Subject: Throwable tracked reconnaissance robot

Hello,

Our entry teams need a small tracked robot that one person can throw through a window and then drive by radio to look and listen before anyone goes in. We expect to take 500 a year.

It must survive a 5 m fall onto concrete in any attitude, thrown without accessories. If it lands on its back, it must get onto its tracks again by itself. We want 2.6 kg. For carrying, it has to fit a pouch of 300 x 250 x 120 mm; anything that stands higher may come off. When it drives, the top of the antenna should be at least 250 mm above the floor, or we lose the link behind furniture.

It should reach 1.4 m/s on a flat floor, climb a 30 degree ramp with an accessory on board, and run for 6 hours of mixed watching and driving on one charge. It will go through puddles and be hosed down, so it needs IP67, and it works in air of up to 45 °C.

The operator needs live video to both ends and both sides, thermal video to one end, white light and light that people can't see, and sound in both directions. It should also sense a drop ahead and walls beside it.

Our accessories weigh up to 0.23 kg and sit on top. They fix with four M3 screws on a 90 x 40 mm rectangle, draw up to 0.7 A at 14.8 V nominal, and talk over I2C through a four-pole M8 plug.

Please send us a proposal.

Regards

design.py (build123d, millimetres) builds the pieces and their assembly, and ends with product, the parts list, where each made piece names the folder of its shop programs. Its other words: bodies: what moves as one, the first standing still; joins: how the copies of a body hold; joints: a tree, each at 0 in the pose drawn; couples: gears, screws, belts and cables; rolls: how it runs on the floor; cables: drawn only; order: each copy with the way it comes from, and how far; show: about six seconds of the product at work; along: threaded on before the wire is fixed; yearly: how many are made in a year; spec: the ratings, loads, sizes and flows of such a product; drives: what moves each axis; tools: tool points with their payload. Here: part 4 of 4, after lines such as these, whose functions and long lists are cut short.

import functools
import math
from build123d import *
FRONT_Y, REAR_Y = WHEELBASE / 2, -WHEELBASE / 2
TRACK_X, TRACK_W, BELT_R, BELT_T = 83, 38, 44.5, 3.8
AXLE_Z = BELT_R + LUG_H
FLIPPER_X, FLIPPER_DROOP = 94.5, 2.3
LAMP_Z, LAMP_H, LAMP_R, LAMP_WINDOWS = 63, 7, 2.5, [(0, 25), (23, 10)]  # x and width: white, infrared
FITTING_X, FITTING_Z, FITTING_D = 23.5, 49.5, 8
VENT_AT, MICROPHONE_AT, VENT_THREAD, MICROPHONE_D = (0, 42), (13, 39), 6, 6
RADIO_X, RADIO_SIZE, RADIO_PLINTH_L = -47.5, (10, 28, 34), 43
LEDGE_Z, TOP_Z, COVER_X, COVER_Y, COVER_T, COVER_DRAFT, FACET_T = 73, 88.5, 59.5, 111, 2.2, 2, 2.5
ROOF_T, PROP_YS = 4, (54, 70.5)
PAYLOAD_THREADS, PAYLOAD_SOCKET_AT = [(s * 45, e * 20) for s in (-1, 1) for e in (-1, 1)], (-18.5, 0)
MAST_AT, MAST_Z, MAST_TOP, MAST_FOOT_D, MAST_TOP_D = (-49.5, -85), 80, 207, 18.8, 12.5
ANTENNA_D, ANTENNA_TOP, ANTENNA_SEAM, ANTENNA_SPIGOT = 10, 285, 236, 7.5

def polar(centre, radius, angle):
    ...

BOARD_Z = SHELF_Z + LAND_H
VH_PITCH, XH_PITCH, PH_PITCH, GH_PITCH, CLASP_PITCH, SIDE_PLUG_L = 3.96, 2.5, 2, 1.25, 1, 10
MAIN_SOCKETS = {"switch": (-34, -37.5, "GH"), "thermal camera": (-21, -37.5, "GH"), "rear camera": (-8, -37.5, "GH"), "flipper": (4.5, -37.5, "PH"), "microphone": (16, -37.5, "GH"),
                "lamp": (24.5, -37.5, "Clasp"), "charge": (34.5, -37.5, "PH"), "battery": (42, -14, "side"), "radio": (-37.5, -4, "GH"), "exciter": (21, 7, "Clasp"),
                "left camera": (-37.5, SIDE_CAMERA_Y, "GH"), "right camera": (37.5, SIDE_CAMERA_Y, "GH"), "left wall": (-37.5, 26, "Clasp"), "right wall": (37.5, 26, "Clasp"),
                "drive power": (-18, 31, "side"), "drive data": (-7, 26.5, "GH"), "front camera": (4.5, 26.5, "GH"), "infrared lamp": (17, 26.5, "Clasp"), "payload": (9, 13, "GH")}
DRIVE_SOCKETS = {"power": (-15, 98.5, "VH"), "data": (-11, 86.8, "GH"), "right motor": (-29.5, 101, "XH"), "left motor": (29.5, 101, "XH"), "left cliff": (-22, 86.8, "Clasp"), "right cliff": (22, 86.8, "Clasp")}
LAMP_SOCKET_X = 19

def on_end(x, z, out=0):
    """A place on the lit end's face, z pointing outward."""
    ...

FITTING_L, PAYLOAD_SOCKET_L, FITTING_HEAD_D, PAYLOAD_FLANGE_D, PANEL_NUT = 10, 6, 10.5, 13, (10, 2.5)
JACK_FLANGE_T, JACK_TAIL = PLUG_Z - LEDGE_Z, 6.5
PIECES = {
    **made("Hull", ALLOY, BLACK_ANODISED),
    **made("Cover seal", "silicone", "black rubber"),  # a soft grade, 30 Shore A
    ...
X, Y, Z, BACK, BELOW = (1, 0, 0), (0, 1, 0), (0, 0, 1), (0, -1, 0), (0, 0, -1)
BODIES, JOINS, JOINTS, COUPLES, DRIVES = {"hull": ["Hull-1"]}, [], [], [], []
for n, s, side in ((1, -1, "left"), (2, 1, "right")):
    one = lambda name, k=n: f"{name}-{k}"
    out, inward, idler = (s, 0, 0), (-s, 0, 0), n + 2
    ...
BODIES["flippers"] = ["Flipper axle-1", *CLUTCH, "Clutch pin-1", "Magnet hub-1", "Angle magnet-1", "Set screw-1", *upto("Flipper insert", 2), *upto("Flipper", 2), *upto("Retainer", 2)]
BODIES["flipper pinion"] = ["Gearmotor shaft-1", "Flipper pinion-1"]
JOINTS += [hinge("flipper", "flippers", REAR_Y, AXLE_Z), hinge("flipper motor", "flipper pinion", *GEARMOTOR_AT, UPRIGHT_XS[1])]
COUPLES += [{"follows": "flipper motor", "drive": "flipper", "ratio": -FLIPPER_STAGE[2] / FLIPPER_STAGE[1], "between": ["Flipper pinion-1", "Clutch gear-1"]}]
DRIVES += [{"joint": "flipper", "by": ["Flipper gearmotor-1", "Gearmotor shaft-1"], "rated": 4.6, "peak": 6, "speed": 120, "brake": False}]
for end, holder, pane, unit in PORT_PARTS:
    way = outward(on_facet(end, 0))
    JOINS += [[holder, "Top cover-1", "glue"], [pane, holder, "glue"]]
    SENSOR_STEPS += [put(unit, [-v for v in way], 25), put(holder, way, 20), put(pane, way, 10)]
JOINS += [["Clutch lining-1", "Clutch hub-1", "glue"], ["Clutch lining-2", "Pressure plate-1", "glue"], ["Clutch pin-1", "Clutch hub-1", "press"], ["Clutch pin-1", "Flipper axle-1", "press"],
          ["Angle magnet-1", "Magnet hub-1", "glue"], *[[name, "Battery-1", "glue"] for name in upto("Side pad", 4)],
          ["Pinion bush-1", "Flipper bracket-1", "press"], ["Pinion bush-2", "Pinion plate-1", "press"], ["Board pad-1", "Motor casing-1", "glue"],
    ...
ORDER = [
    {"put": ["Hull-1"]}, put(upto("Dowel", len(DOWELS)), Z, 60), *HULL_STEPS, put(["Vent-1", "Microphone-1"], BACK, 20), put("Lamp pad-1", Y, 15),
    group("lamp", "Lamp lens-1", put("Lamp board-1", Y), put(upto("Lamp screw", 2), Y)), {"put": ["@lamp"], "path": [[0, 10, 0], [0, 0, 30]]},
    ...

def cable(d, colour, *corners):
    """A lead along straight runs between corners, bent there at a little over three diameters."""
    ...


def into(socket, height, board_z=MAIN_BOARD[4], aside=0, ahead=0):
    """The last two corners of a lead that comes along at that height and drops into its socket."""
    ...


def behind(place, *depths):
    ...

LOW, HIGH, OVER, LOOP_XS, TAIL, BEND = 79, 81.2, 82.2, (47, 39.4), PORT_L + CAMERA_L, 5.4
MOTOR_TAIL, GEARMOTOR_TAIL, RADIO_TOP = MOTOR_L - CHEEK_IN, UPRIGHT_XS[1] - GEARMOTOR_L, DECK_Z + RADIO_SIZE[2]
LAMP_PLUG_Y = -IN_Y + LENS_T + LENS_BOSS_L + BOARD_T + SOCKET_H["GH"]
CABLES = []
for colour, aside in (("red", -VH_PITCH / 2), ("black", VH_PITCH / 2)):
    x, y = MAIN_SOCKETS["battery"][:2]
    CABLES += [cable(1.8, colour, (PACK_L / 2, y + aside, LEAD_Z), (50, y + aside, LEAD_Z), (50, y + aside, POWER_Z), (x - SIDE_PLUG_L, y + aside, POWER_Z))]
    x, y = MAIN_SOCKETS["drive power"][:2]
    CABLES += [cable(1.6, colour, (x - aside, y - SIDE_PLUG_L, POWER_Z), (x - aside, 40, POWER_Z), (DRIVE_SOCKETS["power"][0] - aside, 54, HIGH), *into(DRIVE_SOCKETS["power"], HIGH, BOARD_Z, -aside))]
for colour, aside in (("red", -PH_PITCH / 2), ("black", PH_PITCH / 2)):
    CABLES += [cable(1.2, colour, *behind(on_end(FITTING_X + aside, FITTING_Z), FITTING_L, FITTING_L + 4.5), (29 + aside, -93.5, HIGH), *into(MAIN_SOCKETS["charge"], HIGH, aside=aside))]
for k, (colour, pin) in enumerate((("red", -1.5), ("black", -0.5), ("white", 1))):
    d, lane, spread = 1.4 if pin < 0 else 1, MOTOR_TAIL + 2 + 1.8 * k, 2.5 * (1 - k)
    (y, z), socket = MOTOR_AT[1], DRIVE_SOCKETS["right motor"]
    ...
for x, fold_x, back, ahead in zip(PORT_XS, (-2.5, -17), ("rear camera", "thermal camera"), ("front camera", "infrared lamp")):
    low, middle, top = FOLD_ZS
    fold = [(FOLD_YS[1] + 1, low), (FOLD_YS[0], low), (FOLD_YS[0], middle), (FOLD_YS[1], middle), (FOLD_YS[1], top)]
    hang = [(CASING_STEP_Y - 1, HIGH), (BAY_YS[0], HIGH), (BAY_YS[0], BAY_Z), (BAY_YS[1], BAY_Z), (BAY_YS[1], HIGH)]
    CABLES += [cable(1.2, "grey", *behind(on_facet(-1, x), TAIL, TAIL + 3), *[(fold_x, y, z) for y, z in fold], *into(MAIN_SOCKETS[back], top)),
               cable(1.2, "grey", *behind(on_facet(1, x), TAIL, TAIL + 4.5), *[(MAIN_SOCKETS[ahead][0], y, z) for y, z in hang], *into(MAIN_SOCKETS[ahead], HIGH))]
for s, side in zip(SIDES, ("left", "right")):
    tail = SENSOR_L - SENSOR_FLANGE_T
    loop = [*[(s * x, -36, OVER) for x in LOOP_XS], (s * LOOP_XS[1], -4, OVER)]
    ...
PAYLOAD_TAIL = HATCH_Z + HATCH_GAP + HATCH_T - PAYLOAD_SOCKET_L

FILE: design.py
CABLES += [
    cable(1.2, "white", *into(MAIN_SOCKETS["drive data"], HIGH)[::-1], *into(DRIVE_SOCKETS["data"], HIGH, BOARD_Z)),
    cable(1.2, "blue", *behind(on_end(-FITTING_X, FITTING_Z), FITTING_L, FITTING_L + 4.2), (-31, -93, LOW), *into(MAIN_SOCKETS["switch"], LOW)),
    cable(1.2, "white", *behind(on_end(*MICROPHONE_AT), 5, 17), (MICROPHONE_AT[0], -92, LOW), *into(MAIN_SOCKETS["microphone"], LOW)),
    # The lamp's lead joins pins 1 to 3 of both sockets, which count opposite ways, so its wires cross one above the other
    *[cable(0.8, colour, (LAMP_SOCKET_X + aside, LAMP_PLUG_Y, LAMP_Z), (LAMP_SOCKET_X + aside, -90, LAMP_Z), (LAMP_SOCKET_X + aside, -90, z), *into(MAIN_SOCKETS["lamp"], z, aside=pin * CLASP_PITCH))
      for colour, aside, pin, z in (("red", -GH_PITCH, 1.5, LOW - 1), ("white", 0, 0.5, LOW), ("grey", GH_PITCH, -0.5, LOW + 1))],
    cable(1.2, "blue", (4.7, -9.4, 80.5), (11, -22, 80.5), (MAIN_SOCKETS["exciter"][0], -22, 80.5), *into(MAIN_SOCKETS["exciter"], 80.5)),
    cable(1.2, "green", (*PAYLOAD_SOCKET_AT, PAYLOAD_TAIL), (*PAYLOAD_SOCKET_AT, 77), (PAYLOAD_SOCKET_AT[0], -14, 77), (14, -14, 77), (14, 4, LOW), *into(MAIN_SOCKETS["payload"], LOW)),
    cable(0.9, "grey", (RADIO_X, MAIN_SOCKETS["radio"][1], RADIO_TOP), (RADIO_X, MAIN_SOCKETS["radio"][1], 78), *into(MAIN_SOCKETS["radio"], 78)),
    cable(1.2, "black", (*MAST_AT, LEDGE_Z - JACK_TAIL), (*MAST_AT, 62.5), (-51.5, -72, 62.5), (-51.5, -40, 62.5), (-51.5, -40, 30), (-51.5, -31, 30), (-51.5, -31, 69), (RADIO_X, -15, 69), (RADIO_X, -15, RADIO_TOP))]

# In the mast's foot its coaxial lead lies in a loose coil, with 17 mm of slack for folding
COIL_R, COIL_H, COIL_TURNS = 3.7, 60, 3


def coil(u):
    return Vector(*polar(MAST_AT, COIL_R * math.sin(math.pi * u), 360 * COIL_TURNS * u), MAST_Z + COIL_H * u)


COIL = [(coil(k / 24), (coil(k / 24 + 0.001) - coil(k / 24)).normalized()) for k in range(24)] + [(Vector(*MAST_AT, z), Vector(Z)) for z in (MAST_Z + COIL_H + 2, MAST_TOP - 12)]
CABLES += [{"d": 1.4, "finish": "black plastic", "through": [["hull", [round(v, 2) for v in p], [round(v, 3) for v in way]] for p, way in COIL]}]

# A fall from 5 m brings 145 J, and the wheels take all of it. Level, upright or on its back, each takes 36 J in 12.6 mm at 5.4 kN; the roof lies 13.5 inside the lugs and the belly 20.
# On an end two take 72 J each in 18.6 mm at 7 kN, as one does on a corner; the rings on the lit end lie 19.9 inside the lugs. That is 750 g at most, or 2.8 kN on the battery.
# A landing on the side puts 5 kN along each axle, and one on a raised flipper 2.3 kN on its root.
# With its flange on the hull's rim, the roof bears a stone of 1.5 kN at 105 MPa, and 5 kN over the motor casing. The clutch limits the flippers' torque
LOADS = [*[{"on": hub, "newtons": newtons, "way": list(way), "at": [-TRACK_X, y, AXLE_Z]} for hub, y, inward in (("Wheel hub-1", FRONT_Y, BACK), ("Idler hub-1", REAR_Y, Y))
           for newtons, way in ((5400, Z), (7000, inward), (5000, X))],
         {"on": "Flipper insert-1", "newtons": 2300, "way": list(Z), "at": [-FLIPPER_X, REAR_Y, AXLE_Z]},
         {"on": "Top cover-1", "newtons": 1500, "way": list(BELOW), "at": [0, -60, TOP_Z]}, {"on": "Top cover-1", "newtons": 5000, "way": list(BELOW), "at": [0, sum(PROP_YS) / 2, TOP_Z]},
         {"joint": "flipper", "newton_metres": 6.3}]

product = {
    "name": "Throwable tracked reconnaissance robot",
    "yearly": 500,
    "pieces": PIECES,
    "bodies": BODIES,
    "joins": JOINS,
    "joints": JOINTS,
    "couples": COUPLES,
    "drives": DRIVES,
    "tools": [{"on": "Top cover-1", "at": [0, 0, TOP_Z], "payload_kg": 0.23}],  # on the four blind threads round the payload cover
    "rolls": {"along": list(Y), "wheels": [["left drive", "Wheel-1"], ["right drive", "Wheel-2"]]},
    "cables": CABLES,
    "order": ORDER,
    "show": [{"move": {"roll": 250}, "seconds": 1.5}, {"move": {"flipper": 180}, "seconds": 2}, {"light": True, "seconds": 0.5}, {"move": {"roll": 0}, "seconds": 1.5}, {"move": {"flipper": 0}, "seconds": 1.5}],
    "spec": {"size": [225, 267, ANTENNA_TOP], "grams": 2600, "volts": 14.8, "ip": 67, "run_hours": 6, "loads": LOADS},
}
